We sell pretend-play toys to families and nurseries, and want to add a toy cleaning trolley that works with real water.
The set is a wheeled trolley with a mop bucket and wringer, a broom, a mop, a dustpan and a hand brush.

1. It is for children over three, who push it standing up. The hand grip must lie between 430 and 580 mm above the floor.
2. Every tool needs its own place on the trolley, and the child must be able to take each one out and put it back without help.
3. With all tools stowed, the set may take up no more than 360 x 250 mm of floor. Empty of water, it may weigh no more than 1 kg.
4. Left alone, it must stay upright on a 5 degree slope facing any way, with or without its tools. On the move it must pass a 5 mm carpet edge.
5. The bucket must hold at least 1 litre. Once the tools are out, the child must be able to lift it out by its own handle.
6. The wringer must stay seated when the mop is pushed straight down into it with 50 N. The child may steady the trolley with the other hand.
7. Broom and mop must not come apart under a pull of 90 N along the stick.
8. It will be used indoors, and often left wet with soapy water. Colours must not flake or wash off. It must pass the toy safety rules for this age, with no sharp edges, sharp points or finger traps.
9. We expect to sell 100,000 sets a year. This is a cheap product, and cost decides between otherwise equal solutions.

No outside product has to fit it. Processes, materials and suppliers are open.

The designer's answer:

**What the child does to it**

Three actions set the loads. The first is the mop pushed into the wringer with 50 N. Add about 12 N for 1.2 litres of water and a few newtons for the bucket, and whatever carries the bucket sees 65 N. The second is a child lifting the whole trolley by its handle with the bucket full: about 2 kg, so 20 N. The third is the 90 N pull on broom and mop. Everything else is light, so thin mouldings will do, and cost points the same way.

**Two wheels and a foot**

Four wheels are the obvious layout, but then the trolley runs away during wringing. A push of 50 N that is 8 degrees off plumb has a sideways part of 50 x sin 8 = 7 N, and free wheels resist none of it. I use two wheels at the rear and a fixed foot in front. The bucket's centre is 67 mm ahead of the axle and the foot's is 85 mm ahead, so the foot takes 50 x 67/85 = 39 N. With friction of 0.3 that holds 12 N. To roll the trolley, the child tips it back.

The foot is only 50 mm wide, which narrows the stance. The wringer's axis sits 30 mm to the right of centre, so that the bucket's other end stays open for pouring. That puts it about 12 mm inside the line from the foot to the right wheel. A straight push is safe; a careless one needs the steadying hand that the brief allows.

Tipped back 15 degrees, the foot's rear edge is 20 mm off the floor. The lowest point is then the bottom of the rear panel, which never comes closer than 8.5 mm. The wheels are 110 mm across.

**A frame that everything snaps to**

The backbone is one polypropylene (PP) moulding: two 25 mm uprights joined by a slotted panel. PP is cheap, unharmed by soapy water, coloured throughout, and tough enough for snaps. It also takes glue badly. Screws would mean at least eight per trolley for handle, rail and basket, or 800,000 a year to drive, so those pieces snap on.

The uprights are channels, open at the rear, with 2 mm walls and cross ribs. A closed tube would need long side cores; a channel comes off a mould that opens front to back, and so do the slots and the mortises. Moulding the handle's arch onto the frame would make one piece 509 mm tall. As a separate piece it leaves the frame at 363 mm, in a smaller mould.

Rail and basket carry forked tongues, 18 mm high and up to 3.2 mm thick, which enter mortises 15.5 mm deep. The two prongs spring together and their barbs catch by 0.8 mm, one upward and one downward. Over a free length of 13.8 mm, a 4.5 mm prong sees 1.5 x 4.5 x 0.8/13.8² = 2.8% strain, once. The handle's collars go over two split spigots that catch by 0.6 mm.

For the wheels I considered a 6 mm steel axle. It would weigh about 55 g and, at 55 mm above the floor, lie bare across the back of the basket. Moulded stub axles avoid both. Each is a stiff I-beam inside the wheel's bore, with a prong above and below that keeps the wheel on. If one wheel took all 69 N of trolley, water and push at the beam's end, 18 mm out, the stress would be 69 x 18 x 5.2/1,470 = 4.4 MPa. The wheel has 0.35 mm of play on the diameter and 1 mm of end float. At 4 mm from the upright's flank it leaves no room for a finger there, but round the front of the upright the gap would widen to about 15 mm, as far as the basket, and a finger could be drawn in.

So a cheek on each upright keeps the gap at 3.5 to 4.1 mm over the wheel's inner face. It is moulded with the frame and thins from 2.5 mm toward its front and rear, so that it draws. The two cheeks add about 27 g, and make the frame 106 mm deep in its mould instead of 35 mm. Their lower edge starts level with the rear panel's and rises behind the axle: tipped back by up to 30 degrees, it comes no closer to the floor than the panel's 8.5 mm.

**Water, wringer and the way out**

The bucket is a tapered oval with 1.8 mm walls. Its inside averages about 125 cm² over the 84 mm below the collar, and the wider collar brings it to 1.2 litres at the brim. It stands on two ribs in the basket, whose horns centre it. The basket's front edge is low and its sides rise toward the frame, where the tongues need the height.

The wringer is a slotted funnel that hangs in the bucket from a flange over one end of the rim. Three hooks under the bucket's collar stop it rising with the mop. A flange all round would be stiffer, but would cover the spout. The price is that the open side sinks by an estimated 5 mm under 50 N, until the well leans on the bucket's wall.

Lifted 55 mm by its upright bail, the bucket comes out forward over the basket's edge. The bail's top is then at 311.4 mm and the rail's underside at 315 mm.

**Tools that stay together**

The sticks are extruded PVC tube, 13 mm across with a hexagonal bore, coloured throughout. Wood would need paint, which chips, and it swells when wet. With a modulus of 2,800 MPa, the 362 mm mop stick buckles at about π² x 2,800 x 1,156/362² = 240 N, against a push of 50 N.

Each end is turned to a taper with a groove all round. Square-backed catches in the sockets drop into the groove, and a hexagonal peg in the bore takes the twist. The stick sits 32 mm deep in the broom and 22 mm in the mop. Plugs close the free ends.

The mop is four die-cut nonwoven strips, crossed and pinned in a cup. The pin's barb opens a slit peg, and the stick then holds that peg shut. Each brush has 28 tufts of bought PP filament, driven in with wire anchors. The hand brush clips into the dustpan's handle, and the pair stands in a loop on the rail.

**Moulds and assembly**

At 100,000 a year, all fourteen kinds of plastic fitting are injection moulded in PP. That asks for even walls, draft and openings along the pull. Slides are kept for the tongues, the basket's windows and boss, the handle's sockets, the bucket's pivot holes, and the brushes' tuft holes and broom socket. The toolmaker must confirm the steep shut-offs in the frame, rail, wringer and dustpan moulds.

Basket, wheels, rail and handle snap to the frame, in that order. Wringer and bail go on the bucket, which is stood in the basket. The cloths are pinned into the mop socket before its stick goes in. The broom is tufted, then pressed on its stick. Plugs follow, and the tools go in last. Sticks and plugs need a small press, as the tapers are tight.

**Check against the brief**

The model doesn't yet have the notches of point 2, the lower basket front of point 5 or the rustproof wire anchors of point 8, and it can't be released until it has.

1. Grip height: met, 483 to 520 mm, within the 430 to 580 mm asked.
2. A place for each tool: met for the dustpan, in the rail's loop, and for the hand brush, clipped into it; not yet for broom and mop. Both stand loose in the bucket, and the mop can slide along the panel's top edge as far as an upright. Rail and panel each need a notch to hold them. Whether a child can lift the sticks 300 mm to clear the rail, take out the dustpan, unclip the hand brush and put them all back unaided is to be tested.
3. Floor space and mass: met by estimate, at 326 x 224 mm of the 360 x 250 mm allowed, and about 760 g of 1 kg.
4. Slope: to be tested; I estimate 8 degrees bare and nearly 10 with tools. Carpet edge: met, 8.5 mm clear for an edge of 5 mm.
5. Volume: met, 1.2 litres against 1. Lifting out: missed in part. The bucket passes under the rail with 3.6 mm to spare, but a hand on top of the bail does not, so the child must guide it out by the rim. The basket's front edge and corners must come down by the thickness of a child's hand, so that the bucket needs that much less lift; the basket's stiffness then has to be worked out again, and a child must try the lift, as the wrist has to follow the hand under the rail.
6. Wringer under 50 N: to be tested, with the sinking noted above. Whether the hooks keep their hold on the collar as the open side sinks has to be worked out first.
7. Pull of 90 N: to be tested. I estimate that the catches alone hold about 100 N in the broom and 110 N in the mop and plugs. The cloth's pin needs the same test.
8. Colour: met for the plastics, which are coloured throughout; the cloth needs a wash test. Left wet: PP and PVC stand soapy water, but the tufts' wire anchors must still be specified in a rustproof metal. Toy safety: to be tested, above all at the foot of each wheel. To clear the floor, the cheek stops up to 9 mm inside the rim there, and in the lowest 22 mm a fingertip may still get past it. The fixed slot of about 9 mm between cheek and basket needs the same test. Wherever a finger gets in, the wheel's open inner side must be covered, or the slot closed.
9. Volume: the processes suit it. Cost: not costed; moulds, pieces and assembly have yet to be priced.

Some other weak spots stay open. By estimate, a bail pivot pulls out of its ear at about 40 N, and the bail yields from about 62 N sideways. The rail's prongs begin to yield at 50 N on its front, and the handle yields from 52 N at its top, though the free trolley tips long before that. The bail needs larger pivot heads and a thicker bow, the rail thicker prongs and the handle a stronger section, unless a sum of a child's pulls shows that they hold. The handle is open at the rear, the tuft holes are parallel, and the mop's cloths can't be renewed; the buyer has yet to say whether they must be.

design.py (build123d, millimetres) builds the pieces and their assembly, and ends with product, the parts list, where each made piece names the folder of its shop programs. Its other words: bodies: what moves as one, the first standing still; joins: how the copies of a body hold; joints: a tree, each at 0 in the pose drawn; after: joints that move first; holds_by: the pair that keeps a setting, or hand, or load; loose: taken away before the rest moves; stops: copies that meet at the end of a range; rolls: how it runs on the floor; order: each copy with the way it comes from, and how far; show: about six seconds of the product at work; along: threaded on before the wire is fixed; carries: the load of its use; yearly: how many are made in a year; spec: the ratings, loads, sizes and flows of such a product. Part 1 of 2:

FILE: design.py
"""Toy cleaning trolley with bucket, wringer, broom, mop, dustpan and hand brush."""
from functools import cache
from math import atan, cos, degrees, radians, sin, sqrt, tan

from build123d import *


WALL, THIN = 2, 1.8  # trolley, accessories
DRAFT, CORE_DRAFT = 1, 0.6
BARB = 0.6  # what the handle's spigots and the wringer's hooks catch by

# Frame
POST_X, POST_R, POST_BACK = 88, 12.5, 4  # the uprights are open at the rear
POST_LEAN = 2  # draft of their inner walls
FRAME_Z0, FRAME_Z1 = 26, 334.5
PANEL_Y, PANEL_FOOT, PANEL_TOP = 20, 11, 330
SLOT_X0, SLOT_X1, SLOT_H0, SLOT_H1 = 15, 61, 16, 22
SLOT_TOP, SLOT_PITCH, SLOT_ROWS = 289, 30.8, 8
EYE_X, EYE_Z, EYE_D = 80.5, 172, 5  # set forward, so that it lies along the pull
RIB, RIB_Z = 1.5, (112, 165, 205, 250, 295)
FOOT_PLATE, TOP_PLATE = 2.4, 3.3  # close the uprights; the top one carries a spigot
AXLE_Y, PAD_X, PAD_H = 7, 101.5, 25  # the pad is the shoulder of a stub axle
PAD_RIB, PAD_RIB_PITCH = 2.4, 14  # two ribs tie it to the upright's inner wall
CHEEK_X, CHEEK_T = 101, 2.6  # a cheek keeps fingers out of the wheel's open inner side
CHEEK_FOOT = ((-48, 11.6), (7, 11), (22, 11.2), (32, 16.5), (62, 33.5))  # its lower edge, which clears the floor when the trolley is tipped back
STUB_HEAD = 5
SPIGOT_FREE, SPIGOT_PRONG = 17, 4  # free length and thickness of a prong
AXLE_FREE, AXLE_PRONG, AXLE_SLIT, AXLE_BARB = 13, 3, 1.6, 0.8  # the same at a stub axle, and the room for a prong to spring
LEDGE_W, LEDGE_D = 130, 7  # under the basket's floor
TONGUE_H, TONGUE_T, TONGUE_PRONG, TONGUE_BARB = 18, 3.2, 4.5, 0.9
MORTISE_END, MORTISE_PLAY = 3, 0.2  # the box in an upright that guides a tongue

# Wheel
WHEEL_R, WHEEL_W, WHEEL_X = 55, 22, 104.5  # the gap to the upright is too narrow for a finger
DISH_R, DISH_Z, HUB_R, RECESS_R = 42.5, 17.5, 17, 12.5
BORE_D, HUB_Z0, HUB_Z1 = 20, -2.5, 17
WHEEL_PLAY, WHEEL_FLOAT = 0.35, 0.5
PETALS, PETAL_H = 6, 2.5

# Handle
ARCH_Z = 417
COLLAR_R, COLLAR_H = 13.5, 17
SOCKET_D, SOCKET_H, SOCKET_PLAY = 19.5, 34, 0.25
ARCH_RIBS = range(-84, 85, 24)  # angles from the top
GRIP_R, BEAD_R, BEADS, BEAD_STEP = 13.5, 14.7, 12, 4.8

# Rail
RAIL_TOP, RAIL_FRONT, RAIL_R, RAIL_T = 333.5, -86, 28, TONGUE_T
RAIL_H, RAIL_H_FRONT, RAIL_KNEE = 28, 18.5, -52
RAIL_TONGUE_Z = -16.5
LOOP_X0, LOOP_X1, LOOP_FRONT, LOOP_BACK = 39.5, 72, -43.3, -21.8  # the loop on the right arm that takes the dustpan's handle
LOOP_TOP, LOOP_H, LOOP_T = -12, 13, 2.4

# Basket
BASKET_Z, BASKET_X, BASKET_FRONT, BASKET_R, BASKET_ROUND = 33, 88.5, -118, 43, 14
RIM_Z, RIM_Y, RIM_SLOPE = 112, -122, 24  # the top edge rises toward the frame
BAND_H, BAND_OUT, RIM_ROUND = 27, 2, 1.4
BOSS_Z, BOSS_D, BOSS_H = 100, 18, 2.3
WINDOW_Y, WINDOW_L, WINDOW_H, WINDOW_Z = -49.5, 45, 17, (75, 110)
FOOT_W, FOOT_FRONT, FOOT_BACK, FOOT_RAKE = 50, -93, -63, 10
BASKET_TONGUE_Z = (85, 142)
FLOOR_X = 73  # the floor runs on between the uprights
SEAT_X, SEAT_Z, SEAT_Y, SEAT_L, SEAT_HORN, SEAT_PLAY = 50, 64, -60, 84, 9, 0.8  # two ribs on the floor carry and centre the bucket

# Bucket, bail and wringer
OVAL_A, OVAL_B, OVAL_C = 89, 67, 30  # half length, half width, centres of the end arcs
BUCKET_H, EAR_H, COLLAR_END_H = 95, 106, 100
BODY_IN, BASE_IN, BASE_ROUND = 7, 18, 8  # how far the body lies inside the collar, at its top and its base
STEP_Z = 86
SPOUT_X, SPOUT_R = -76, 22
PIVOT_Z, PIVOT_D, PIVOT_PLAY, PIVOT_BOSS = 98, 5, 0.4, 8
PIVOT_FLOAT, PIVOT_HEAD_L, PIVOT_HEAD_W, PIVOT_LEAD = 0.3, 6, 4.2, 2.4  # the oval head and its lead-in
PIVOT_FREE, PIVOT_SLIT = 4.5, 1.6  # a slit makes two prongs, which spring together as the head passes the ear
BAIL_OUT, BAIL_D, BAIL_GRIP_W, BAIL_GRIP_H = 3.2, 4, 4.4, 6.5
BAIL_SWING = 179  # from the spout to the wringer's flange
FLANGE_X, FLANGE_OUT, SKIRT_H = 23, 2.4, 5
WELL_IN, WELL_DEPTH = 9.3, 20
CONE_H, CONE_R0, CONE_R1, SLATS = 12, 45, 40.5, 12
FUNNEL = ((36, CONE_H), (29, 3.5), (15, -38))  # radius, height
WRINGER_HEARTS = 6
TAB_W, TAB_X, HOOK_W = 22, 34, 8

# Broom and brush
HEAD_W, HEAD_FOOT_W, HEAD_H = 104, 54, 37
BAR_H, BAR_T, BORDER, BORDER_T = 9, 13.5, 3.2, 9
SEAM_Y, SEAM_W, SEAM_H = 34, 1, 0.3  # the fine ridges along and across the bar's face
MOTIF_Y, MOTIF_X, MOTIF_D = 15, 24, 13
TUFTS, TUFT_PITCH, TUFT_FAN, TUFT_ROW, WHITE_TUFTS = 14, 7, 1.5, 3.1, 6
BRISTLE = 50
TUFT_D, TUFT_DEPTH = 4.5, 7  # cored holes, in two rows
BRACE_X0, BRACE_X1, BRACE_H = 3.5, 15, 6.5  # two ribs on the back, from the neck to the bar
TUFT_FIT = 0.09
NECK_L, FERRULE_L, FERRULE_D, CUFF_L, CUFF_D = 5, 34, 15, 15, 16.5
BRUSH_L, BRUSH_R = 74, 9
BRUSH_HEARTS, BRUSH_HEART_Y, BRUSH_HEART_PITCH = 5, -13, 12

# Sticks
STICK_D, STICK_HEX = 13, 8  # extruded with a hexagonal bore
BROOM_STICK, MOP_STICK = 321, 362
BROOM_DEPTH, MOP_DEPTH, PLUG_DEPTH = FERRULE_L - WALL, 22, 10  # how deep they sit
TIP_D, TIP_FIT, TIP_LEAD, TIP_CHAMFER, RUN_OUT = 12.1, 0.09, 1.6, 0.5, 1  # each end is turned to its socket's taper
CATCH_Z, CATCH_L, CATCH_PLAY = 4.2, 2.3, 0.5  # square-backed catches in the socket snap in before the stick meets the floor
GROOVE_Z, GROOVE_W, GROOVE_DEPTH = CATCH_Z - CATCH_PLAY, 3, 0.55  # the stick's groove for them
CATCH_W, CATCH_H, CATCH_ROOT, CATCH_SLIT = 7.5, 0.45, 16, 1  # one in the broom, on a tongue between two slits
TWIN_CATCH_W, TWIN_CATCH_H = 6, 0.3  # two in the mop socket and in a plug, low enough for a closed wall to stretch over
PEG_L, PEG_PLAY, PEG_HOLE = 12, 0.15, 4.3  # a hexagonal peg in the socket takes the twist
PLUG_D, PLUG_H, PLUG_ROUND, PLUG_LIP = 15.5, 2.2, 3, 1.5

# Mop
MOP_NECK_D, MOP_NECK_H, CUP_D, CUP_H, CUP_BAND = 17, 15, 32, 29, 5
PIN_D, PIN_HEAD_D, PIN_BARB_D = 4.2, 13, 5.3
PEG_SLITS, PEG_SLIT_W, PEG_SLIT_L = 3, 1, 8.5  # the peg opens for the pin's barb, until the stick holds it shut
KEY_R, KEY_T = 12, 1.2  # ribs in the cup, between the cloths, that turn them with the stick
CLOTHS, CLOTH_T, CLOTH_BEND_R, CLOTH_SQUEEZE = 4, 1, 1, 0.4
CLOTH_L, CLOTH_W, CLOTH_STRIPS = 160, 46, 3  # all are cut on one die, with each end slit into strips
WAIST_L, WAIST_W = 36, 16  # the part that lies in the cup
OUTER_FOLD, INNER_FOLD = 60, 76

# Dustpan
PAN_W, PAN_LIP, PAN_SHOULDER, PAN_BACK_W, PAN_BACK = 121, 98, 32, 60, -3
PAN_HANDLE_W, PAN_H, PAN_HANDLE_H, PAN_DRAFT = 23, 19, 14, 4
NIB_Y, NIB_L, NIB_CATCH = (-24, -42), 10, 0.5  # hold the brush
STOP_L, STOP_T, STOP_H = 5, 1.2, 5  # stands in the brush's hollow handle, so that it can't slide out

# Where the loose things stand
BROOM_FOOT, BROOM_REST_Y, BROOM_TURN = (-16, -55), -55, -28  # it leans on the rail's left arm
MOP_FOOT, MOP_REST_X = (-45, -50), 18  # it leans on the panel's top edge, and may slide along that as far as an upright
PAN_AT, PAN_ANGLES = (68.5, -20.5, 345), (86, 0, -22)  # its handle stands in the rail's loop, its shoulder on the arm, its lip against the arch
STICK_LIFT, PAN_LIFT = 300, 110  # until they are clear of the rail
BUCKET_LIFT = 110  # until it is clear of the basket
BAIL_LIFT = 55  # lifted by its upright bail, it clears the basket's front and comes out under the rail

BASE = (Align.CENTER, Align.CENTER, Align.MIN)


def rise(length, angle=DRAFT):
    return length * tan(radians(angle))


def outline(*corners):
    """A polygon; a corner (x, y, r) is rounded."""
    with BuildSketch() as shape:
        Polygon(*[c[:2] for c in corners], align=None)
        for x, y, r in [c for c in corners if len(c) == 3]:
            fillet(shape.vertices().sort_by_distance((x, y, 0))[0], r)
    return shape.sketch


def symmetric(*right):
    return outline(*right, *[(-c[0], *c[1:]) for c in reversed(right) if c[0]])


def both_ways(sketch, depth, taper=DRAFT):
    """Drafted to both sides of the parting plane XY."""
    with BuildPart() as solid:
        extrude(sketch, depth, taper=taper)
        mirror(about=Plane.XY)
    return solid.part


def dome(r, height):
    with BuildPart() as cap:
        ball = (r * r + height * height) / (2 * height)
        with Locations((0, 0, height - ball)):
            Sphere(ball)
        split(bisect_by=Plane.XY)
    return cap.part


def heart(w, h):
    with BuildSketch() as shape:
        with BuildLine():
            Spline((0, -h / 2), (0.3 * w, -0.15 * h), (w / 2, 0.24 * h), (0.26 * w, h / 2), (0, 0.34 * h), tangents=((1, 0.5), (-1, -0.7)))
            mirror(about=Plane.YZ)
        make_face()
    return shape.sketch


def split_stub(d, length, catch, gap, head, web=0, root=-2):
    """A snap stud along Z: two prongs with a barbed head. The slit runs along Y, and up from root."""
    with BuildPart() as stub:
        with Locations((0, 0, -1)):
            Cone(d / 2 + rise(length, CORE_DRAFT), d / 2, length + 1, align=BASE)
        with Locations((catch, 0, length)):
            add(dome(d / 2, head))
        split(bisect_by=Plane.YZ)
        mirror(about=Plane.YZ)
        tip = min(gap, 2.4) / 2
        for way in (1, -1):
            with BuildSketch(Plane.XZ) as slit:
                add(symmetric((gap / 2, root), (gap / 2, length - 1), (tip, length + 1), (tip, length + head + 1)))
            extrude(slit.sketch, way * d, taper=-CORE_DRAFT, mode=Mode.SUBTRACT)
        if web:
            with Locations((0, 0, -1)):
                Box(gap + 2, WALL + 0.4, web + 1, align=BASE)
    return stub.part


def channel(inset):
    """The section of the room in an upright or in the handle, which opens toward +y."""
    r, back = POST_R - inset, PANEL_Y + 2 * WALL
    with BuildSketch() as room:
        with BuildLine():
            ThreePointArc((-r, 0), (0, -r), (r, 0))
            Polyline((r, 0), (r + rise(back, POST_LEAN), back), (-r - rise(back, POST_LEAN), back), (-r, 0))
        make_face()
    return room.sketch


def cross_rib(thickness):
    """A drafted plate across the channel, in the plane XY."""
    front, back = -POST_R, PANEL_Y + 3 * WALL
    tip = thickness / 2 - rise(back - front, CORE_DRAFT - 0.05)
    with BuildPart() as rib:
        extrude(Plane.YZ * outline((front, -thickness / 2), (back, -tip), (back, tip), (front, thickness / 2)), POST_R, both=True)
    return rib.part


def basket_side(z):
    return BASKET_X + rise(z - BASKET_Z)


TONGUE_TIP = MORTISE_END + 5.3


def fork_slit():
    """The gap between a tongue's prongs, seen from the side."""
    half, root, end = TONGUE_H / 2 - TONGUE_PRONG, WALL - POST_R, TONGUE_TIP + 2
    return Rot(0, 0, -90) * symmetric((half, root, 3), (half + rise(end - root, CORE_DRAFT), end))


def tongue():
    """A forked tongue, seen from the side. Its prongs spring up and down, so that no sway of rail or basket lifts a barb off."""
    half, catch = TONGUE_H / 2, MORTISE_END + 0.3
    with BuildSketch() as shape:
        add(symmetric((half + rise(POST_R + catch, CORE_DRAFT), -POST_R), (half, catch), (half + TONGUE_BARB, catch), (half + TONGUE_BARB, catch + 0.8),
                      (half - 0.7, TONGUE_TIP)), rotation=-90)
        add(fork_slit(), mode=Mode.SUBTRACT)
    return shape.sketch


BASKET_SEATS = [Location((basket_side(z) - TONGUE_T / 2, 0, z), (0, DRAFT, 0)) for z in BASKET_TONGUE_Z]


def mortises(wall=0):
    """The rooms for the tongues in the right upright or, with a wall, the boxes round them."""
    with BuildPart() as boxes:
        for seat in (Pos(POST_X, 0, RAIL_TOP + RAIL_TONGUE_Z), *BASKET_SEATS):
            with BuildSketch(seat * Plane.XZ.offset(-MORTISE_END).location):
                Rectangle(TONGUE_T + MORTISE_PLAY + 2 * wall, TONGUE_H + MORTISE_PLAY + 2 * wall)
            extrude(amount=POST_R + MORTISE_END + 1, taper=-CORE_DRAFT)
    return boxes.part


def spigot():
    """Two prongs on a barrel that is open at the rear, like the upright under it."""
    d, barrel = SOCKET_D - SOCKET_PLAY, SOCKET_H - SPIGOT_FREE
    with BuildPart() as peg:
        add(split_stub(d, SOCKET_H + 0.3, BARB + SOCKET_PLAY / 2, d - 2 * SPIGOT_PRONG, STUB_HEAD, root=barrel))
        extrude(Pos(0, -1.5, -2) * channel(POST_R - d / 2 + SPIGOT_PRONG + 0.3), barrel + 3, dir=(0, 0, 1), mode=Mode.SUBTRACT)
    return peg.part


def stub_axle():
    """Along Z. The wheel runs on a stiff I-beam; the prongs on both sides of it only keep the wheel on."""
    d, length = BORE_D - WHEEL_PLAY, WHEEL_X + HUB_Z1 + WHEEL_FLOAT - PAD_X
    gap, end, flange = d - 2 * AXLE_PRONG, length - 2.5, WALL + 0.4
    half = gap / 2 - AXLE_SLIT
    with BuildPart() as beam:
        with Locations((0, 0, -1)):
            Cone(d / 2 + rise(end, CORE_DRAFT), d / 2, end + 1, align=BASE)
        add(Plane.XZ * both_ways(symmetric((half, -2), (half, end)), d, CORE_DRAFT), mode=Mode.INTERSECT)
        for way in (1, -1):
            extrude(Plane.XZ.offset(way * flange / 2) * symmetric((half - flange, 0.2), (half - flange, end - WALL, 1)), way * d, taper=-CORE_DRAFT, mode=Mode.SUBTRACT)
    with BuildPart() as axle:
        add(split_stub(d, length, AXLE_BARB + WHEEL_PLAY / 2, gap, STUB_HEAD, length - AXLE_FREE))
        add(beam.part)
    return axle.part


def make_frame():
    back = PANEL_Y + WALL
    inner = -POST_R - rise(back, POST_LEAN)
    edge = (sqrt(POST_R**2 - POST_BACK**2), POST_BACK)
    with BuildPart() as room:
        with BuildSketch(Plane.XY.offset(FRAME_Z0)), Locations((POST_X, 0)):
            add(channel(WALL))
        extrude(amount=FRAME_Z1 - FRAME_Z0)
        with Locations([(POST_X, 0, z) for z in RIB_Z]):
            add(cross_rib(RIB), mode=Mode.SUBTRACT)
        for z, plate in ((FRAME_Z0, FOOT_PLATE), (FRAME_Z1, TOP_PLATE)):
            with Locations((POST_X, 0, z)):
                add(cross_rib(2 * plate), mode=Mode.SUBTRACT)
        with Locations([(POST_X, 0, WHEEL_R + s * PAD_RIB_PITCH / 2) for s in (1, -1)]):
            add(cross_rib(PAD_RIB), mode=Mode.SUBTRACT)
        add(mortises(RIB), mode=Mode.SUBTRACT)
    with BuildPart() as pad:
        front, rear = -POST_R / 2, AXLE_Y + PAD_H / 2
        plan = outline((POST_X + 8, front), (PAD_X - 2, front), (PAD_X - rise(10), -3), (PAD_X, AXLE_Y), (PAD_X - rise(rear - AXLE_Y), rear),
                       (POST_X - POST_R + 0.5, rear))
        extrude(plan, 2 * WHEEL_R)
        add(Plane.XZ * both_ways(symmetric((2 * PAD_X, WHEEL_R - PAD_H / 2), (2 * PAD_X, WHEEL_R + PAD_H / 2)), PAD_H), mode=Mode.INTERSECT)
    with BuildPart() as cheek:
        front, rear, inside = AXLE_Y - WHEEL_R, AXLE_Y + WHEEL_R, CHEEK_X - CHEEK_T
        lean = rise(WHEEL_R, CORE_DRAFT)
        plan = outline((CHEEK_X - lean, front), (CHEEK_X, AXLE_Y), (CHEEK_X - lean, rear), (inside + rise(rear + POST_BACK, CORE_DRAFT), rear),
                       (inside, -POST_BACK), (inside + rise(-POST_BACK - front, CORE_DRAFT), front))
        extrude(plan, 2 * WHEEL_R)
        with BuildSketch(Plane.YZ):
            add(outline(*CHEEK_FOOT, (rear, 2 * WHEEL_R), (front, 2 * WHEEL_R)))
            with Locations((AXLE_Y, WHEEL_R)):
                Circle(WHEEL_R - WALL, mode=Mode.INTERSECT)
        extrude(amount=2 * POST_X, mode=Mode.INTERSECT)
    with BuildPart() as frame:
        with BuildSketch(Plane.XY.offset(FRAME_Z0)):
            with BuildLine(Location((POST_X, 0))):
                ThreePointArc((-POST_R, 0), (0, -POST_R), edge)
                Polyline(edge, (inner + WALL + 1, back), (inner, back), (-POST_R, 0))
            make_face()
        extrude(amount=FRAME_Z1 - FRAME_Z0)
        ends = symmetric((2 * POST_X, FRAME_Z0), (2 * POST_X, FRAME_Z1))
        add(Plane.XZ * both_ways(ends, 2 * back, CORE_DRAFT), mode=Mode.INTERSECT)
        add(pad.part)
        add(room.part, mode=Mode.SUBTRACT)
        add(cheek.part)
        # Panel with its slots, and the ledge for the basket
        with BuildSketch(Plane.XZ.offset(-back)):
            side = POST_X + inner + 1
            add(outline((0, PANEL_FOOT), (side, PANEL_FOOT, 10), (side, PANEL_TOP), (0, PANEL_TOP)))
            with Locations([(0, SLOT_TOP - row * SLOT_PITCH) for row in range(SLOT_ROWS)]):
                add(outline((SLOT_X0, -SLOT_H0 / 2, 7.5), (SLOT_X1, -SLOT_H1 / 2, 4.5), (SLOT_X1, SLOT_H1 / 2, 4.5), (SLOT_X0, SLOT_H0 / 2, 7.5)), mode=Mode.SUBTRACT)
        extrude(amount=WALL)
        extrude(Plane.XZ.offset(-PANEL_Y) * symmetric((LEDGE_W / 2, BASKET_Z - RIB), (LEDGE_W / 2, BASKET_Z)), LEDGE_D, taper=CORE_DRAFT)
        add(mortises(), mode=Mode.SUBTRACT)
        with BuildSketch(Plane.XZ), Locations((EYE_X, EYE_Z)):
            Circle(EYE_D / 2)
        extrude(amount=POST_R, mode=Mode.SUBTRACT)
        # Stub axle, and the spigot for the handle
        with Locations(Location((PAD_X, AXLE_Y, WHEEL_R), (0, 90, 0))):
            add(stub_axle())
        with Locations((POST_X, 0, FRAME_Z1)):
            add(spigot())
        mirror(about=Plane.YZ)
    return frame.part


SLEEVE_TOP = Plane((0, 0, FRAME_Z1 + SOCKET_H - ARCH_Z), z_dir=(0, rise(1), 1))  # the ledge that the spigots catch on


def make_handle():
    """The origin is the centre of the arch."""
    leg = ARCH_Z - FRAME_Z1
    sleeve = SOCKET_H - leg
    half_grip = BEAD_STEP * (BEADS - 1) / 2

    def round_arch(angle):
        return Rot(0, angle - 90, 0) * Pos(POST_X, 0, 0)

    with BuildPart() as room:
        section = Pos(POST_X, 0) * channel(WALL)
        revolve(section, Axis((0, 0, 0), (0, -1, 0)), 180)
        with Locations((POST_X, 0, 0), (-POST_X, 0, 0)):
            add(Solid.extrude(channel(WALL).face(), (0, 0, -leg)))
        split(bisect_by=SLEEVE_TOP)
        with Locations([round_arch(angle) for angle in ARCH_RIBS]):
            add(cross_rib(RIB), mode=Mode.SUBTRACT)
    with BuildPart() as handle:
        with BuildSketch(), Locations((POST_X, 0)):
            Circle(POST_R)
        revolve(axis=Axis((0, 0, 0), (0, -1, 0)), revolution_arc=180)
        with Locations((POST_X, 0, -leg), (-POST_X, 0, -leg)):
            Cylinder(POST_R, leg, align=BASE)
        # Ribbed grip
        with BuildSketch(round_arch(-half_grip)):
            Circle(GRIP_R)
        revolve(axis=Axis.Y, revolution_arc=2 * half_grip)
        with Locations([round_arch(k * BEAD_STEP - half_grip) * Rot(0, 0, 90) for k in range(BEADS)]):
            Torus(BEAD_R - 4, 4)
        # Open at the rear, above the two sleeves
        extrude(Plane.YZ * outline((POST_BACK, sleeve - rise(POST_BACK)), (2 * POST_R, sleeve - rise(2 * POST_R)), (2 * POST_R, 2 * POST_X), (POST_BACK, 2 * POST_X)),
                2 * POST_X, both=True, mode=Mode.SUBTRACT)
        with Locations((POST_X, 0, -leg), (-POST_X, 0, -leg)):
            Cylinder(COLLAR_R, COLLAR_H - 2, align=BASE)
            with Locations((0, 0, COLLAR_H - 2)):
                Cone(COLLAR_R, POST_R - 0.5, 3, align=BASE)
            Cone(SOCKET_D / 2 + rise(SOCKET_H, CORE_DRAFT), SOCKET_D / 2, SOCKET_H + 1, align=BASE, mode=Mode.SUBTRACT)
        add(room.part, mode=Mode.SUBTRACT)
    return handle.part


def loop_top():
    """All that lies above the loop, whose two walls rise to the rail's arm."""
    return outline((0, LOOP_TOP), (LOOP_X1 + LOOP_T, LOOP_TOP), (POST_X, -1.5), (POST_X, 1), (0, 1))

def loop():
    # The dustpan's handle stands in it, behind the mop's way down to the wringer
    left, front, back = LOOP_X0 - LOOP_T, LOOP_FRONT - LOOP_T, LOOP_BACK + LOOP_T
    with BuildPart() as eye:
        with BuildSketch():
            add(outline((left, front, 3 + LOOP_T), (POST_X, front), (POST_X, back), (left, back, 3 + LOOP_T)))
            for x0, x1 in ((LOOP_X0, LOOP_X1), (LOOP_X1 + LOOP_T, POST_X + POST_R)):
                add(outline((x0, LOOP_FRONT, 3), (x1, LOOP_FRONT, 3), (x1, LOOP_BACK, 3), (x0, LOOP_BACK, 3)), mode=Mode.SUBTRACT)
        extrude(amount=LOOP_TOP - LOOP_H)
        draft(eye.faces().filter_by(lambda f: abs(f.normal_at().Z) < 0.5), Plane.XY, -CORE_DRAFT)
        extrude(Plane.XZ * loop_top(), POST_X, mode=Mode.SUBTRACT)
    return eye.part


def rail_side():
    """The rail seen from the side, with its shoulders and its tongue."""
    top, foot = RAIL_TONGUE_Z + TONGUE_H / 2, RAIL_TONGUE_Z - TONGUE_H / 2
    with BuildSketch() as side:
        add(outline((RAIL_FRONT - 1, 1), (-POST_R - rise(8), 1, 4), (-POST_R, top + 1), (-POST_R, foot - 1), (-POST_R - rise(3), -RAIL_H - 1),
                    (RAIL_KNEE + 3, -RAIL_H - 1), (RAIL_FRONT + RAIL_T, -RAIL_H_FRONT), (RAIL_FRONT - 1, -RAIL_H_FRONT)))
        add(Pos(0, RAIL_TONGUE_Z) * tongue())
    return Plane.YZ * side.sketch

def make_rail():
    """The origin lies in the top edge, between the uprights."""
    out, inn, end = POST_X + RAIL_T / 2, POST_X - RAIL_T / 2, TONGUE_TIP + 2
    with BuildPart() as rail:
        plan = symmetric((0, RAIL_FRONT), (out, RAIL_FRONT, RAIL_R), (out, end), (inn, end), (inn, RAIL_FRONT + RAIL_T, RAIL_R - RAIL_T), (0, RAIL_FRONT + RAIL_T))
        extrude(plan, -RAIL_H)
        draft(rail.faces().filter_by(lambda f: abs(f.normal_at().Z) < 0.5), Plane.XY, -CORE_DRAFT)
        fillet(rail.edges().group_by(Axis.Z)[-1], 1)
        extrude(rail_side(), 2 * POST_X, both=True, mode=Mode.INTERSECT)
        add(loop())
    return rail.part


def rim_plane(below=0):
    return Plane((0, RIM_Y, RIM_Z - below), x_dir=(1, 0, 0), z_dir=(0, -rise(1, RIM_SLOPE), 1))


@cache
def tub(inset):
    """The basket's body with its foot, filled, and running on past the rear."""
    def walls(front, x):
        with BuildPart() as box:
            extrude(Plane.XY.offset(floor) * symmetric((x - inset, front + inset, BASKET_R - inset), (x - inset, 100 + inset)), 2 * RIM_Z)
            draft(box.faces().filter_by(lambda f: abs(f.normal_at().Z) < 0.5), Plane.XY.offset(BASKET_Z), -DRAFT)
        return box.part

    def sole(z):
        x, rake = FOOT_W / 2 + rise(z, 2) - inset, FOOT_RAKE * z / BASKET_Z
        return Plane.XY.offset(z) * symmetric((x, FOOT_FRONT - rise(z, 2) + inset, 8 - inset), (x, FOOT_BACK + rake - inset, 8 - inset))

    floor = BASKET_Z + inset
    with BuildPart() as band:
        add(walls(BASKET_FRONT - BAND_OUT, BASKET_X - 0.4))
        split(bisect_by=rim_plane(BAND_H - inset))
        fillet(band.faces().sort_by(Axis.Z)[0].edges(), 5 - inset)
        split(bisect_by=Plane.XZ.offset(-WINDOW_Y))
    with BuildPart() as body:
        add(walls(BASKET_FRONT, BASKET_X))
        fillet(body.edges().group_by(Axis.Z)[0], BASKET_ROUND - inset)
        loft([sole(inset), sole(floor)], ruled=True)
        fillet(body.edges().group_by(Axis.Z)[0], 3 - inset)
        fillet(body.faces().filter_by(Plane.XY).sort_by(Axis.Z)[1].inner_wires().edges(), 4 + inset)
        add(band.part)
        split(bisect_by=rim_plane(-10 * inset), keep=Keep.BOTTOM)
        if not inset:
            fillet(body.faces().sort_by(Axis.Z)[-1].edges(), RIM_ROUND)
    return body.part


BUCKET = Pos(0, SEAT_Y, SEAT_Z)


def seat_ribs():
    # They stiffen the floor from the front wall to the ledge, and their horns hold the bucket's base
    top = SEAT_Z + SEAT_HORN
    with BuildPart() as ribs:
        with BuildSketch(Plane.XY.offset(BASKET_Z)), Locations((SEAT_X, 0), (-SEAT_X, 0)):
            Rectangle(WALL + 0.2, 4 * BASKET_X)
        extrude(amount=top + 1 - BASKET_Z, taper=CORE_DRAFT)
        side = outline((BASKET_FRONT - 3, BASKET_Z), (PANEL_Y, BASKET_Z), (SEAT_Y + SEAT_L / 2, top, 3), (SEAT_Y - SEAT_L / 2, top, 3))
        extrude(Plane.YZ * side, BASKET_X, both=True, mode=Mode.INTERSECT)
        add(BUCKET * Pos(0, 0, SEAT_PLAY) * pail(-SEAT_PLAY), mode=Mode.SUBTRACT)
    return ribs.part


def make_basket():
    with BuildPart() as basket:
        add(tub(0))
        with Locations(Location((0, BASKET_FRONT - BAND_OUT - rise(BOSS_Z - BASKET_Z) + 1, BOSS_Z), (90, 0, 0))):
            add(dome(BOSS_D / 2 + 1, BOSS_H + 1))
        add(tub(WALL) - seat_ribs(), mode=Mode.SUBTRACT)
        plan = symmetric((2 * POST_X, 2 * RIM_Y), (2 * POST_X, -POST_R), (FLOOR_X, -POST_R), (FLOOR_X, PANEL_Y - 0.3))
        extrude(plan, 2 * RIM_Z, mode=Mode.INTERSECT)
        with BuildSketch(Plane.YZ), Locations([(WINDOW_Y, z) for z in WINDOW_Z]):
            RectangleRounded(WINDOW_L, WINDOW_H, 3)
        extrude(amount=2 * POST_X, both=True, mode=Mode.SUBTRACT)
        for seat in BASKET_SEATS:
            prongs = extrude(seat * (Plane.YZ * tongue()), TONGUE_T / 2, dir=(1, 0, 0), both=True)
            mirror(prongs, Plane.YZ)
    return basket.part


def make_wheel():
    """The axis is Z, and the show face looks up."""
    tread, bore, web = WHEEL_R - rise(WHEEL_W), BORE_D / 2, DISH_Z - WALL
    mouth = bore + rise(HUB_Z1 - HUB_Z0, CORE_DRAFT)
    face = [(WHEEL_R, 0), (tread, WHEEL_W, 6), (DISH_R + 2.5, WHEEL_W, 3), (DISH_R, DISH_Z), (HUB_R + 0.5, DISH_Z), (HUB_R - 0.5, DISH_Z + 3, 1.2),
            (RECESS_R + 0.3, DISH_Z + 3, 1), (RECESS_R - 0.3, HUB_Z1), (bore, HUB_Z1), (mouth, HUB_Z0), (mouth + THIN, HUB_Z0)]
    back = [(RECESS_R, web), (HUB_R - 2.3, DISH_Z + 0.8, 0.6), (HUB_R - 1, web), (DISH_R + 1.2, web), (DISH_R + 3.7, WHEEL_W - WALL, 1),
            (tread - WALL, WHEEL_W - WALL, 4), (WHEEL_R - WALL, 0)]

    def petal(inset):
        apex = 2 * (0.6 + inset)
        with BuildSketch() as shape:
            add(outline((apex, 0), (apex + WHEEL_R, -rise(WHEEL_R, 180 / PETALS)), (apex + WHEEL_R, rise(WHEEL_R, 180 / PETALS))))
            Circle(DISH_R - 0.7 - inset, mode=Mode.INTERSECT)
            Circle(HUB_R + 1.2 + inset, mode=Mode.SUBTRACT)
            fillet(shape.vertices().group_by(Axis.X)[-1], 9 - inset)
            fillet(shape.vertices().group_by(Axis.X)[0], 2)
        return shape.sketch

    with BuildPart() as raised:
        extrude(Plane.XY.offset(DISH_Z) * petal(0), PETAL_H, taper=20)
    with BuildPart() as hollow:
        extrude(Plane.XY.offset(web) * petal(1.3), PETAL_H, taper=20)
    with BuildPart() as rib:
        extrude(Plane.XY.offset(WHEEL_W) * symmetric((WHEEL_R, -RIB / 2), (WHEEL_R, RIB / 2)), WALL - WHEEL_W, taper=CORE_DRAFT)
        side = outline((bore + 1, 0), (bore + 1, web), *[(x, z + 0.5) for x, z, *_ in back[:-2]], (tread - 4, WHEEL_W - 1.5), (tread - 1, web + 1), (tread - 1, 0))
        extrude(Plane.XZ * side, RIB, both=True, mode=Mode.INTERSECT)
    with BuildPart() as wheel:
        revolve(Plane.XZ * outline(*face, *back))
        with PolarLocations(0, PETALS, 180 / PETALS):
            add(raised.part)
            add(hollow.part, mode=Mode.SUBTRACT)
        with PolarLocations(0, PETALS):
            add(rib.part)
    return wheel.part


OVAL_R = OVAL_A - OVAL_C
OVAL_D = (OVAL_C**2 - (OVAL_B - OVAL_R) ** 2) / (2 * (OVAL_B - OVAL_R))  # the side arcs' centres, across the middle
OVAL_JOIN = degrees(atan(OVAL_C / OVAL_D))  # where a side arc ends


def oval(out, z):
    """The bucket's four-arc outline, grown by out, at the height z."""
    r = OVAL_R + out
    x, y = OVAL_C + r * sin(radians(OVAL_JOIN)), r * cos(radians(OVAL_JOIN))
    with BuildSketch(Plane.XY.offset(z)) as shape:
        with BuildLine():
            for s in (1, -1):
                ThreePointArc((s * x, -s * y), (s * (OVAL_A + out), 0), (s * x, s * y))
                ThreePointArc((s * x, s * y), (0, s * (OVAL_B + out)), (-s * x, s * y))
        make_face()
    return shape.sketch


def bucket_profile():
    """All that lies above the bucket's top edge: the spout's lip, the raised collar, the ears and the wringer's seat."""
    lip, far = PIVOT_Z - BAIL_GRIP_H / 2, 2 * OVAL_A
    with BuildPart() as above:
        side = outline((-far, lip), (6 - OVAL_A, lip), (12 - OVAL_A, COLLAR_END_H, 4), (8, EAR_H + 0.5, 7), (11, BUCKET_H, 2), (far, BUCKET_H), (far, far), (-far, far))
        extrude(Plane.XZ * side, far, both=True)
    return above.part


@cache
def pail(inset):
    """The bucket's body, filled, and running on past the top edge."""
    low, top = STEP_Z + inset, EAR_H + 4
    with BuildPart() as collar:
        loft([oval(rise(z - BUCKET_H) - inset, z) for z in (low, top)], ruled=True)
        with Locations((SPOUT_X, 0, low)):
            Cone(SPOUT_R - 1 - inset, SPOUT_R + 1.5 - inset, top - low, align=BASE)
    with BuildPart() as body:
        loft([oval((BASE_IN - BODY_IN) * z / STEP_Z - BASE_IN - inset, z) for z in (inset, BUCKET_H)], ruled=True)
        fillet(body.edges().group_by(Axis.Z)[0], BASE_ROUND - inset)
        add(collar.part)
    return body.part


def make_bucket():
    with BuildPart() as bucket:
        add(pail(0))
        add(pail(THIN), mode=Mode.SUBTRACT)
        add(bucket_profile(), mode=Mode.SUBTRACT)
        with Locations(Location((0, 0, PIVOT_Z), (90, 0, 0))):
            Cylinder(PIVOT_D / 2, 3 * OVAL_B, mode=Mode.SUBTRACT)
    return bucket.part


def make_bail():
    """The origin lies midway between the pivots."""
    y, shoulder, stud = OVAL_B + BAIL_OUT, OVAL_B + PIVOT_FLOAT, (PIVOT_D - PIVOT_PLAY) / 2
    side, length = Axis((0, -OVAL_D, 0), (0, 0, 1)), PIVOT_FLOAT + PIVOT_FREE
    with BuildPart() as pivot:
        Cylinder(stud, length, align=BASE)
        with BuildSketch(Plane.XY.offset(length)):
            Ellipse(PIVOT_HEAD_L / 2, PIVOT_HEAD_W / 2)
        with BuildSketch(Plane.XY.offset(length + PIVOT_LEAD)):
            Ellipse(stud - 0.4, stud - 0.8)
        loft()
        slit = symmetric((PIVOT_SLIT / 2 - 0.1, PIVOT_FLOAT, 0.6), (PIVOT_SLIT / 2 + 0.2, length + PIVOT_LEAD + 1))
        add(Plane.XZ * both_ways(slit, PIVOT_D, -CORE_DRAFT), mode=Mode.SUBTRACT)
    with BuildPart() as bail:
        with BuildSketch(Plane.YZ), Locations((y, 0)):
            Circle(BAIL_D / 2)
        revolve(axis=side, revolution_arc=OVAL_JOIN)
        with BuildSketch(Pos(-OVAL_C, 0) * Rot(0, 0, OVAL_JOIN) * Plane.YZ.location), Locations((OVAL_R + BAIL_OUT, 0)):
            Circle(BAIL_D / 2)
        revolve(axis=Axis((-OVAL_C, 0, 0), (0, 0, 1)), revolution_arc=10)
        with BuildSketch(Plane.XZ), Locations((-OVAL_A - BAIL_OUT, 0)):
            Ellipse(BAIL_GRIP_W / 2, BAIL_GRIP_H / 2)
        revolve(axis=Axis((-OVAL_C, 0, 0), (0, 0, -1)), revolution_arc=85 - OVAL_JOIN)
        # Boss and split, headed pivot
        with Locations(Location((0, shoulder, 0), (-90, 0, 0))):
            add(dome(PIVOT_BOSS / 2, 2))
            Cylinder(stud, BAIL_OUT, align=BASE)
            with Locations((0, 0, BAIL_OUT)):
                add(dome(stud, 1.8))
        with Locations(Location((0, shoulder, 0), (90, 0, 0))):
            add(pivot.part)
        mirror(about=Plane.XZ)
    return bail.part


def wringer_tabs():
    """Where the three tabs lie on the bucket's collar; each one's x points outward."""
    angle = degrees(atan(TAB_X / (OVAL_B + OVAL_D - 5)))
    sides = [Pos(0, -s * OVAL_D) * Rot(0, 0, s * (90 - angle)) * Pos(OVAL_B + OVAL_D, 0) for s in (1, -1)]
    return [Pos(OVAL_A, 0), *sides]


HOOK_Z = STEP_Z - BUCKET_H - 0.15


def hook_windows():
    # Openings in the flange for the steel that forms the hooks
    with BuildPart() as windows:
        for tab in wringer_tabs():
            extrude(tab * Pos(0, 0, HOOK_Z) * symmetric((1, -HOOK_W / 2), (1, HOOK_W / 2)), THIN + 1 - HOOK_Z, taper=-CORE_DRAFT)
    return windows.part


def skirt(inset, top):
    with BuildPart() as solid:
        loft([oval(FLANGE_OUT - inset - rise(z), z) for z in (-3 * WELL_DEPTH, top)], ruled=True)
    return solid.part


def well(inset, top):
    with BuildPart() as solid:
        loft([oval(rise(z, 4.5) - WELL_IN - inset, z) for z in (inset - WELL_DEPTH, top)], ruled=True)
    return solid.part


def funnel_underside():
    """Radius and height, from the foot of the cone over the crest to the funnel's floor."""
    (mouth, top), (knee, knee_z), (floor, floor_z) = FUNNEL
    return [(CONE_R0 - THIN + 0.3, -WELL_DEPTH), (CONE_R1 - THIN + 0.3, top - WALL), (mouth + 0.7, top - WALL), (knee + 1.6, knee_z - 0.9),
            (floor + 1.3, floor_z - THIN), (0, floor_z - THIN)]


@cache
def strainer_slots():
    """The gaps between the slats of the cone and of the funnel; all run along the pull."""
    with BuildPart() as pair:
        for inner, outer, z, share in ((CONE_R1 - 2, CONE_R0 + 0.5, THIN - WELL_DEPTH, 0.9), (FUNNEL[2][0] - 1, FUNNEL[1][0] + 1.4, FUNNEL[2][1] - 2.3, 0.7)):
            half = share * rise(1, 90 / SLATS)
            gap = outline((inner, -inner * half), (outer, -outer * half), (outer, outer * half), (inner, inner * half))
            extrude(Plane.XY.offset(z) * gap, CONE_H + 1 - z, taper=-CORE_DRAFT)
    with BuildPart() as slots, PolarLocations(0, SLATS, 180 / SLATS):
        add(pair.part)
    return slots.part


def make_wringer():
    """The origin is the middle of the bucket, at the height of its rim."""
    floor, far = THIN - WELL_DEPTH, 2 * OVAL_A
    with BuildPart() as strainer:
        foot = [(CONE_R1, CONE_H), (CONE_R0, floor), (CONE_R0 + 2, floor), (CONE_R0 + 2, -WELL_DEPTH)]
        revolve(Plane.XZ * outline((0, FUNNEL[-1][1]), *reversed(FUNNEL), *foot, *funnel_underside()))
        add(strainer_slots(), mode=Mode.SUBTRACT)
        with BuildSketch(), PolarLocations((FUNNEL[0][0] + FUNNEL[1][0]) / 2 + 0.3, WRINGER_HEARTS):
            add(heart(8, 5), rotation=-90)
        extrude(amount=CONE_H, mode=Mode.SUBTRACT)
    with BuildPart() as hanging:
        extrude(Plane.XZ * outline((FLANGE_X, 0), (FLANGE_X + 1, -SKIRT_H), (far, -SKIRT_H), (far, 0)), far, both=True)
        for tab in wringer_tabs():
            extrude(tab * (Plane.YZ * symmetric((TAB_W / 2 + 1, 0), (TAB_W / 2 - 3, HOOK_Z - 3.5, 7.5))), 5, both=True)
        add(skirt(0, 0), mode=Mode.INTERSECT)
        add(skirt(THIN, 0), mode=Mode.SUBTRACT)
    with BuildPart() as wringer:
        loft([oval(FLANGE_OUT - rise(z), z) for z in (0, THIN)], ruled=True)
        fillet(wringer.edges().group_by(Axis.Z)[-1], 1.5)
        split(bisect_by=Plane.YZ.offset(FLANGE_X))
        add(well(0, 0))
        add(well(THIN, 2 * THIN), mode=Mode.SUBTRACT)
        extrude(Plane.XZ * outline((FLANGE_X, 0), (0, floor + 1), (0, -far), (-far, -far), (-far, 0)), far, both=True, mode=Mode.SUBTRACT)
        add(hanging.part)
        for tab in wringer_tabs():  # a hook under the bucket's collar, and a rib inside it that keeps it on the hook
            z = HOOK_Z
            extrude(tab * (Plane.XZ * outline((-BARB - 0.2, z), (1.4, z), (1.4, z - 3), (0.6, z - 3), (-BARB - 0.2, z - 0.6))), HOOK_W / 2 - 0.2, both=True)
            rib = outline((-WELL_IN - 1, 0.5), (-THIN - 0.15, 0.5), (-THIN - 0.2, -2.5), (-THIN - 2, -4.5), (-WELL_IN - 1, -4.5))
            extrude(tab * (Plane.XZ * rib), 0.6, both=True)
        add(hook_windows(), mode=Mode.SUBTRACT)
        with Locations((OVAL_C, 0)):
            Cylinder(CONE_R0 + 1, far, mode=Mode.SUBTRACT)
            add(strainer.part)
    return wringer.part


def tuft_seats(rank):
    """The four places, on the floors of their holes, of the tufts that stand so many from the middle."""
    return [Pos(side * (rank + 0.5) * TUFT_PITCH, HEAD_H - TUFT_DEPTH, row) * Rot(-90, 0, 90 - 90 * side) for side in (1, -1) for row in (TUFT_ROW, -TUFT_ROW)]


def tip_r(z):
    """The radius of a stick's tapered end, so far from its tip."""
    return TIP_D / 2 + rise(z, CORE_DRAFT)


def stick_end(depth):
    """Radius and distance from the tip: lead-in, taper and run-out."""
    return [(tip_r(0) - TIP_CHAMFER, 0), (tip_r(TIP_LEAD), TIP_LEAD), (tip_r(depth - RUN_OUT), depth - RUN_OUT), (STICK_D / 2, depth)]


def seat_wall(z, inward=0):
    return (tip_r(z) - TIP_FIT / 2 - inward, z)


def stick_seat(depth):
    """The room for a stick's end, along Z from the floor."""
    with BuildPart() as seat:
        revolve(Plane.XZ * outline((0, 0), seat_wall(0), seat_wall(depth - RUN_OUT - 0.2), (STICK_D / 2 + 0.1, depth), (0, depth)))
    return seat.part


def socket_catch(width, height):
    """It lies in a stick's groove, on the side of -y, with a long ramp toward the mouth."""
    end, ramp = CATCH_Z + CATCH_L, 3 * height
    with BuildPart() as catch:
        revolve(Plane.XZ * outline(seat_wall(CATCH_Z, -height), seat_wall(CATCH_Z, height), seat_wall(end - ramp, height), seat_wall(end + ramp, -height)))
        Box(width, STICK_D, BROOM_DEPTH, align=(Align.CENTER, Align.MAX, Align.MIN), mode=Mode.INTERSECT)
    return catch.part


def floor_windows():
    # Two openings in a socket's floor for the steel that forms its twin catches
    depth = CATCH_Z + 2 * WALL
    inner, outer, lean = seat_wall(CATCH_Z, TWIN_CATCH_H + 0.6)[0], seat_wall(CATCH_Z, -0.05)[0], rise(depth, CORE_DRAFT)
    with BuildPart() as windows:
        with BuildSketch(Plane.XY.offset(CATCH_Z)):
            Rectangle(TWIN_CATCH_W + 0.4, 2 * STICK_D)
        extrude(amount=-depth, taper=-CORE_DRAFT)
        revolve(Plane.XZ * outline((inner, CATCH_Z), (inner - lean, -2 * WALL), (outer + lean, -2 * WALL), (outer, CATCH_Z)), mode=Mode.INTERSECT)
    return windows.part


BROOM_SEAT = Location((0, BROOM_DEPTH - NECK_L - FERRULE_L, 0), (90, 0, 0))
MOP_SEAT = Location((0, 0, MOP_DEPTH), (180, 0, 0))


def catch_window():
    # The opening in the back of the broom's socket, which forms its catch and frees the tongue that carries it
    tongue, side, r = CATCH_W / 2, CATCH_W / 2 + CATCH_SLIT, 0.4 * CATCH_SLIT
    with BuildPart() as window:
        extrude(Plane.XZ * symmetric((side, 0), (side, CATCH_ROOT, r), (tongue, CATCH_ROOT, r), (tongue, CATCH_Z)), CUFF_D, taper=-CORE_DRAFT)
        Cylinder(seat_wall(CATCH_Z, CATCH_H + 0.05)[0], 3 * CATCH_ROOT, mode=Mode.SUBTRACT)
    return window.part


def hex_peg():
    """It stands on a socket's floor, in the stick's bore."""
    with BuildPart() as peg:
        with BuildSketch():
            RegularPolygon((STICK_HEX - PEG_PLAY) / 2, 6, major_radius=False)
        extrude(amount=PEG_L, taper=CORE_DRAFT)
        revolve(Plane.XZ * outline((0, 0), (STICK_HEX, 0), (STICK_HEX / 2 + 0.7, PEG_L - 2), (STICK_HEX / 2 - 0.6, PEG_L), (0, PEG_L)), mode=Mode.INTERSECT)
    return peg.part


@cache
def brush_block():
    """The trapezoid that broom and brush share. It lies in XY, with the tufts toward +y."""
    def shape(inset, top):
        return symmetric((HEAD_FOOT_W / 2 - 0.4 * inset, inset, 6 - inset), (HEAD_W / 2 - 1.9 * inset, HEAD_H - BAR_H + 1 - inset / 3, 1), *top)

    edge = [(HEAD_W / 2, HEAD_H, 1)]
    with BuildPart() as bar:
        section = outline((HEAD_H - BAR_H, -BAR_T / 2 + 0.3, 3), (HEAD_H + 1, -BAR_T / 2), (HEAD_H + 1, BAR_T / 2), (HEAD_H - BAR_H, BAR_T / 2 - 0.3, 3))
        extrude(Plane.YZ * section, HEAD_W, both=True)
        with BuildSketch(), Locations((0, SEAM_Y)):
            Rectangle(2 * HEAD_W, SEAM_W)
            Rectangle(SEAM_W, BAR_H - 1)
        extrude(amount=BAR_T / 2 - 0.1 + SEAM_H)
        add(both_ways(shape(0, edge), BAR_T), mode=Mode.INTERSECT)
    with BuildPart() as block:
        add(both_ways(shape(0, edge), BORDER_T / 2))
        fillet(block.faces().filter_by(Plane.XY).edges(), 0.8)
        for way in (1, -1):
            extrude(Plane.XY.offset(way * WALL / 2) * shape(BORDER, []), way * BORDER_T, taper=-5, mode=Mode.SUBTRACT)
        add(bar.part)
        for s in (1, -1):
            (x0, y0), (x1, y1) = (s * BRACE_X0, -NECK_L - 1), (s * BRACE_X1, HEAD_H - BAR_H + 1.5)
            extrude(outline((x0 - WALL / 2, y0), (x0 + WALL / 2, y0), (x1 + RIB / 2, y1), (x1 - RIB / 2, y1)), -BRACE_H, taper=CORE_DRAFT)
        with BuildSketch():
            with Locations((0, MOTIF_Y)):
                Circle(MOTIF_D / 2)
            with Locations((MOTIF_X, MOTIF_Y), (-MOTIF_X, MOTIF_Y)):
                add(heart(MOTIF_D, MOTIF_D + 2))
        extrude(amount=WALL, both=True, mode=Mode.SUBTRACT)
        with Locations([seat for rank in range(TUFTS // 2) for seat in tuft_seats(rank)]):
            Cylinder(TUFT_D / 2, TUFT_DEPTH + 1, align=BASE, mode=Mode.SUBTRACT)
    return block.part

def make_broom_head():
    mouth = -NECK_L - FERRULE_L
    with BuildPart() as head:
        add(brush_block())
        revolve(outline((0, -NECK_L + 0.3), (FERRULE_D / 2, -NECK_L, 1), (FERRULE_D / 2, mouth + CUFF_L + 0.7), (CUFF_D / 2, mouth + CUFF_L), (CUFF_D / 2, mouth),
                        (0, mouth)), Axis.Y)
        with Locations(BROOM_SEAT):
            add(stick_seat(BROOM_DEPTH), mode=Mode.SUBTRACT)
            add(socket_catch(CATCH_W, CATCH_H))
            add(catch_window(), mode=Mode.SUBTRACT)
            add(hex_peg())
            Cone(PEG_HOLE / 2 - rise(PEG_L, CORE_DRAFT), PEG_HOLE / 2, PEG_L, align=BASE, mode=Mode.SUBTRACT)
        # Cross-shaped neck
        add(both_ways(symmetric((FERRULE_D / 2 - 1.5, -NECK_L - 1), (FERRULE_D / 2 - 1.5, -1), (FERRULE_D / 2 + 3, 1)), 1.2))
        add(both_ways(symmetric((1.2, -NECK_L - 1), (1.2, 1.5)), BORDER_T / 2 - 0.3))
    return head.part


def brush_grip(inset):
    """The hand brush's handle, filled: round in front, drafted behind."""
    r, top, end = BRUSH_R - inset, -5 - 2 * inset, BRUSH_R - BRUSH_L
    with BuildPart() as grip:
        with BuildSketch(), Locations((0, (top + end) / 2)):
            SlotCenterToCenter(top - end, 2 * r, rotation=90)
            split(bisect_by=Plane.YZ)
        revolve(axis=Axis((0, 0, 0), (0, -1, 0)), revolution_arc=180)
        extrude(grip.faces().sort_by(Axis.Z)[0], BAR_T / 2 + inset, taper=-DRAFT if inset else DRAFT)
        if not inset:  # leads it in between the dustpan's nibs
            chamfer(grip.faces().sort_by(Axis.Z)[0].edges(), 0.5)
    return grip.part

def make_brush():
    with BuildPart() as brush:
        add(brush_block())
        add(brush_grip(0))
        add(brush_grip(THIN), mode=Mode.SUBTRACT)
        with BuildSketch(), Locations([(0, BRUSH_HEART_Y - k * BRUSH_HEART_PITCH) for k in range(BRUSH_HEARTS)]):
            add(heart(5.5, 6), rotation=180)
        extrude(amount=BRUSH_R, mode=Mode.SUBTRACT)
    return brush.part


def make_tuft(rank):
    def strands(a, b, flute, z):
        with BuildSketch(Plane((rise(z - TUFT_DEPTH, (rank + 0.5) * TUFT_FAN), 0, z))) as section:
            with BuildLine():
                Spline([((1 - k % 2 * flute) * a * cos(radians(30 * k)), (1 - k % 2 * flute) * b * sin(radians(30 * k))) for k in range(12)], periodic=True)
            make_face()
        return section.sketch

    with BuildPart() as tuft:
        Cylinder((TUFT_D + TUFT_FIT) / 2, TUFT_DEPTH, align=BASE)
        root = TUFT_D / 2 - 0.05
        loft([strands(root, root, 0, TUFT_DEPTH), strands(3.2, 2.6, 0.05, TUFT_DEPTH + BRISTLE / 4), strands(4, TUFT_ROW - 0.1, 0.09, TUFT_DEPTH + BRISTLE)], ruled=True)
    return tuft.part


def make_stick(length, depth):
    """Along Z, from the hand's end to the end that sits so deep in a head."""
    with BuildPart() as stick:
        with BuildSketch(Plane.XZ):
            add(outline((0, 0), *stick_end(PLUG_DEPTH), *[(r, length - z) for r, z in reversed(stick_end(depth))], (0, length)))
            with Locations([(tip_r(GROOVE_Z) - GROOVE_DEPTH, z) for z in (GROOVE_Z, length - GROOVE_Z - GROOVE_W)]):
                Rectangle(STICK_D, GROOVE_W, align=Align.MIN, mode=Mode.SUBTRACT)
        revolve()
        with BuildSketch():
            RegularPolygon(STICK_HEX / 2, 6, major_radius=False)
        extrude(amount=length, mode=Mode.SUBTRACT)
    return stick.part


def make_plug():
    # It closes the stick's free end, and its skirt snaps into the groove
    with BuildPart() as plug:
        revolve(Plane.XZ * outline((0, -PLUG_H), (PLUG_D / 2, -PLUG_H, PLUG_ROUND), (PLUG_D / 2 + 0.2, PLUG_DEPTH - PLUG_LIP),
                                   (PLUG_D / 2 - 0.5, PLUG_DEPTH), (0, PLUG_DEPTH)))
        add(stick_seat(PLUG_DEPTH), mode=Mode.SUBTRACT)
        with PolarLocations(0, 2):
            add(socket_catch(TWIN_CATCH_W, TWIN_CATCH_H))
        add(floor_windows(), mode=Mode.SUBTRACT)
    return plug.part


CLOTH_Z = MOP_DEPTH + WALL
PIN_Z = CLOTH_Z + CLOTHS * CLOTH_T - CLOTH_SQUEEZE


def pin_hole():
    # It runs through the mop socket's peg, and narrows to the lip that the pin's barb catches behind
    end, wide = MOP_DEPTH - PEG_L, PIN_BARB_D / 2
    with BuildPart() as hole:
        revolve(Plane.XZ * outline((0, end), (PEG_HOLE / 2, end), (PEG_HOLE / 2, end + 1), (wide, end + 5),
                                   (wide + rise(CLOTH_Z - end - 5, CORE_DRAFT), CLOTH_Z), (0, CLOTH_Z)))
    return hole.part


def make_mop_socket():
    neck, cup, band = MOP_NECK_D / 2, CUP_D / 2, CUP_H - CUP_BAND
    with BuildPart() as socket:
        revolve(Plane.XZ * outline((0, 0), (neck - 0.3, 0), (neck, MOP_NECK_H), (cup - 0.3, MOP_NECK_H, 4), (cup - 0.15, band), (cup + 0.2, band),
                                   (cup + 0.3, CUP_H), (cup - THIN + 0.5, CUP_H), (cup - THIN - 0.1, MOP_NECK_H + THIN, 2.2),
                                   (neck - 0.3, MOP_NECK_H + THIN), (neck - 0.5, CLOTH_Z), (0, CLOTH_Z)))
        with Locations(MOP_SEAT):
            add(stick_seat(MOP_DEPTH), mode=Mode.SUBTRACT)
            with PolarLocations(0, 2):
                add(socket_catch(TWIN_CATCH_W, TWIN_CATCH_H))
            add(floor_windows(), mode=Mode.SUBTRACT)
            add(hex_peg())
        with BuildSketch(Plane.XY.offset(MOP_DEPTH - PEG_L + PEG_SLIT_L)), PolarLocations(0, PEG_SLITS, 90):
            Rectangle(STICK_HEX / 2 + 0.5, PEG_SLIT_W, align=(Align.MIN, Align.CENTER))
        extrude(amount=-PEG_SLIT_L, taper=-CORE_DRAFT, mode=Mode.SUBTRACT)
        add(pin_hole(), mode=Mode.SUBTRACT)
        with BuildSketch(Plane.XY.offset(MOP_NECK_H + THIN - 0.2)), PolarLocations(KEY_R, 4, 45):
            Rectangle(cup - THIN + 0.6 - KEY_R, KEY_T, align=(Align.MIN, Align.CENTER))
        extrude(amount=CUP_H - MOP_NECK_H - THIN - 0.5, taper=CORE_DRAFT)
    return socket.part


def make_mop_pin():
    # It holds the cloths in the cup, and its origin lies under the head
    shank, barb, length = PIN_D / 2, PIN_BARB_D / 2, PIN_Z - MOP_DEPTH + PEG_L + 0.05
    with BuildPart() as pin:
        revolve(Plane.XZ * outline((0, -2.6), (PIN_HEAD_D / 2, -1.4), (PIN_HEAD_D / 2, -0.1), (shank, 0), (shank, length), (barb, length), (barb, length + 0.5),
                                   (shank - 1, length + 3.5), (0, length + 3.5)))
    return pin.part


def cloth_end():
    """The corners of one half of a cloth as it is cut: across, and along from its middle."""
    def at(across, along):
        return (across * (WAIST_W + (CLOTH_W - WAIST_W) * along) / 2, (WAIST_L + along * (CLOTH_L - WAIST_L) * (1 - 0.08 * across**2)) / 2)

    slits = [(1 - 2 * k / CLOTH_STRIPS + gap, along) for k in range(1, CLOTH_STRIPS) for gap, along in ((0.08, 1), (0, 0.3), (-0.08, 1))]
    return [at(*corner) for corner in [(1, 0), (1, 1), *slits, (-1, 1), (-1, 0)]]


def fold_length(fold):
    return radians(fold) * (CLOTH_BEND_R + CLOTH_T / 2)


def make_cloth(fold):
    half, centre = WAIST_W / 2, CLOTH_T + CLOTH_BEND_R
    hinge, start = Axis((0, half, centre), (1, 0, 0)), half + fold_length(fold)
    with BuildPart() as cloth:
        Box(WAIST_W, WAIST_W, CLOTH_T, align=BASE)
        revolve(cloth.faces().sort_by(Axis.Y)[-1], hinge, fold)
        extrude((Pos(0, half - start) * outline((half, start), *cloth_end(), (-half, start))).rotate(hinge, fold), CLOTH_T)
        mirror(about=Plane.XZ)
        Cylinder(PIN_D / 2, 3 * CLOTH_T, mode=Mode.SUBTRACT)
    return cloth.part
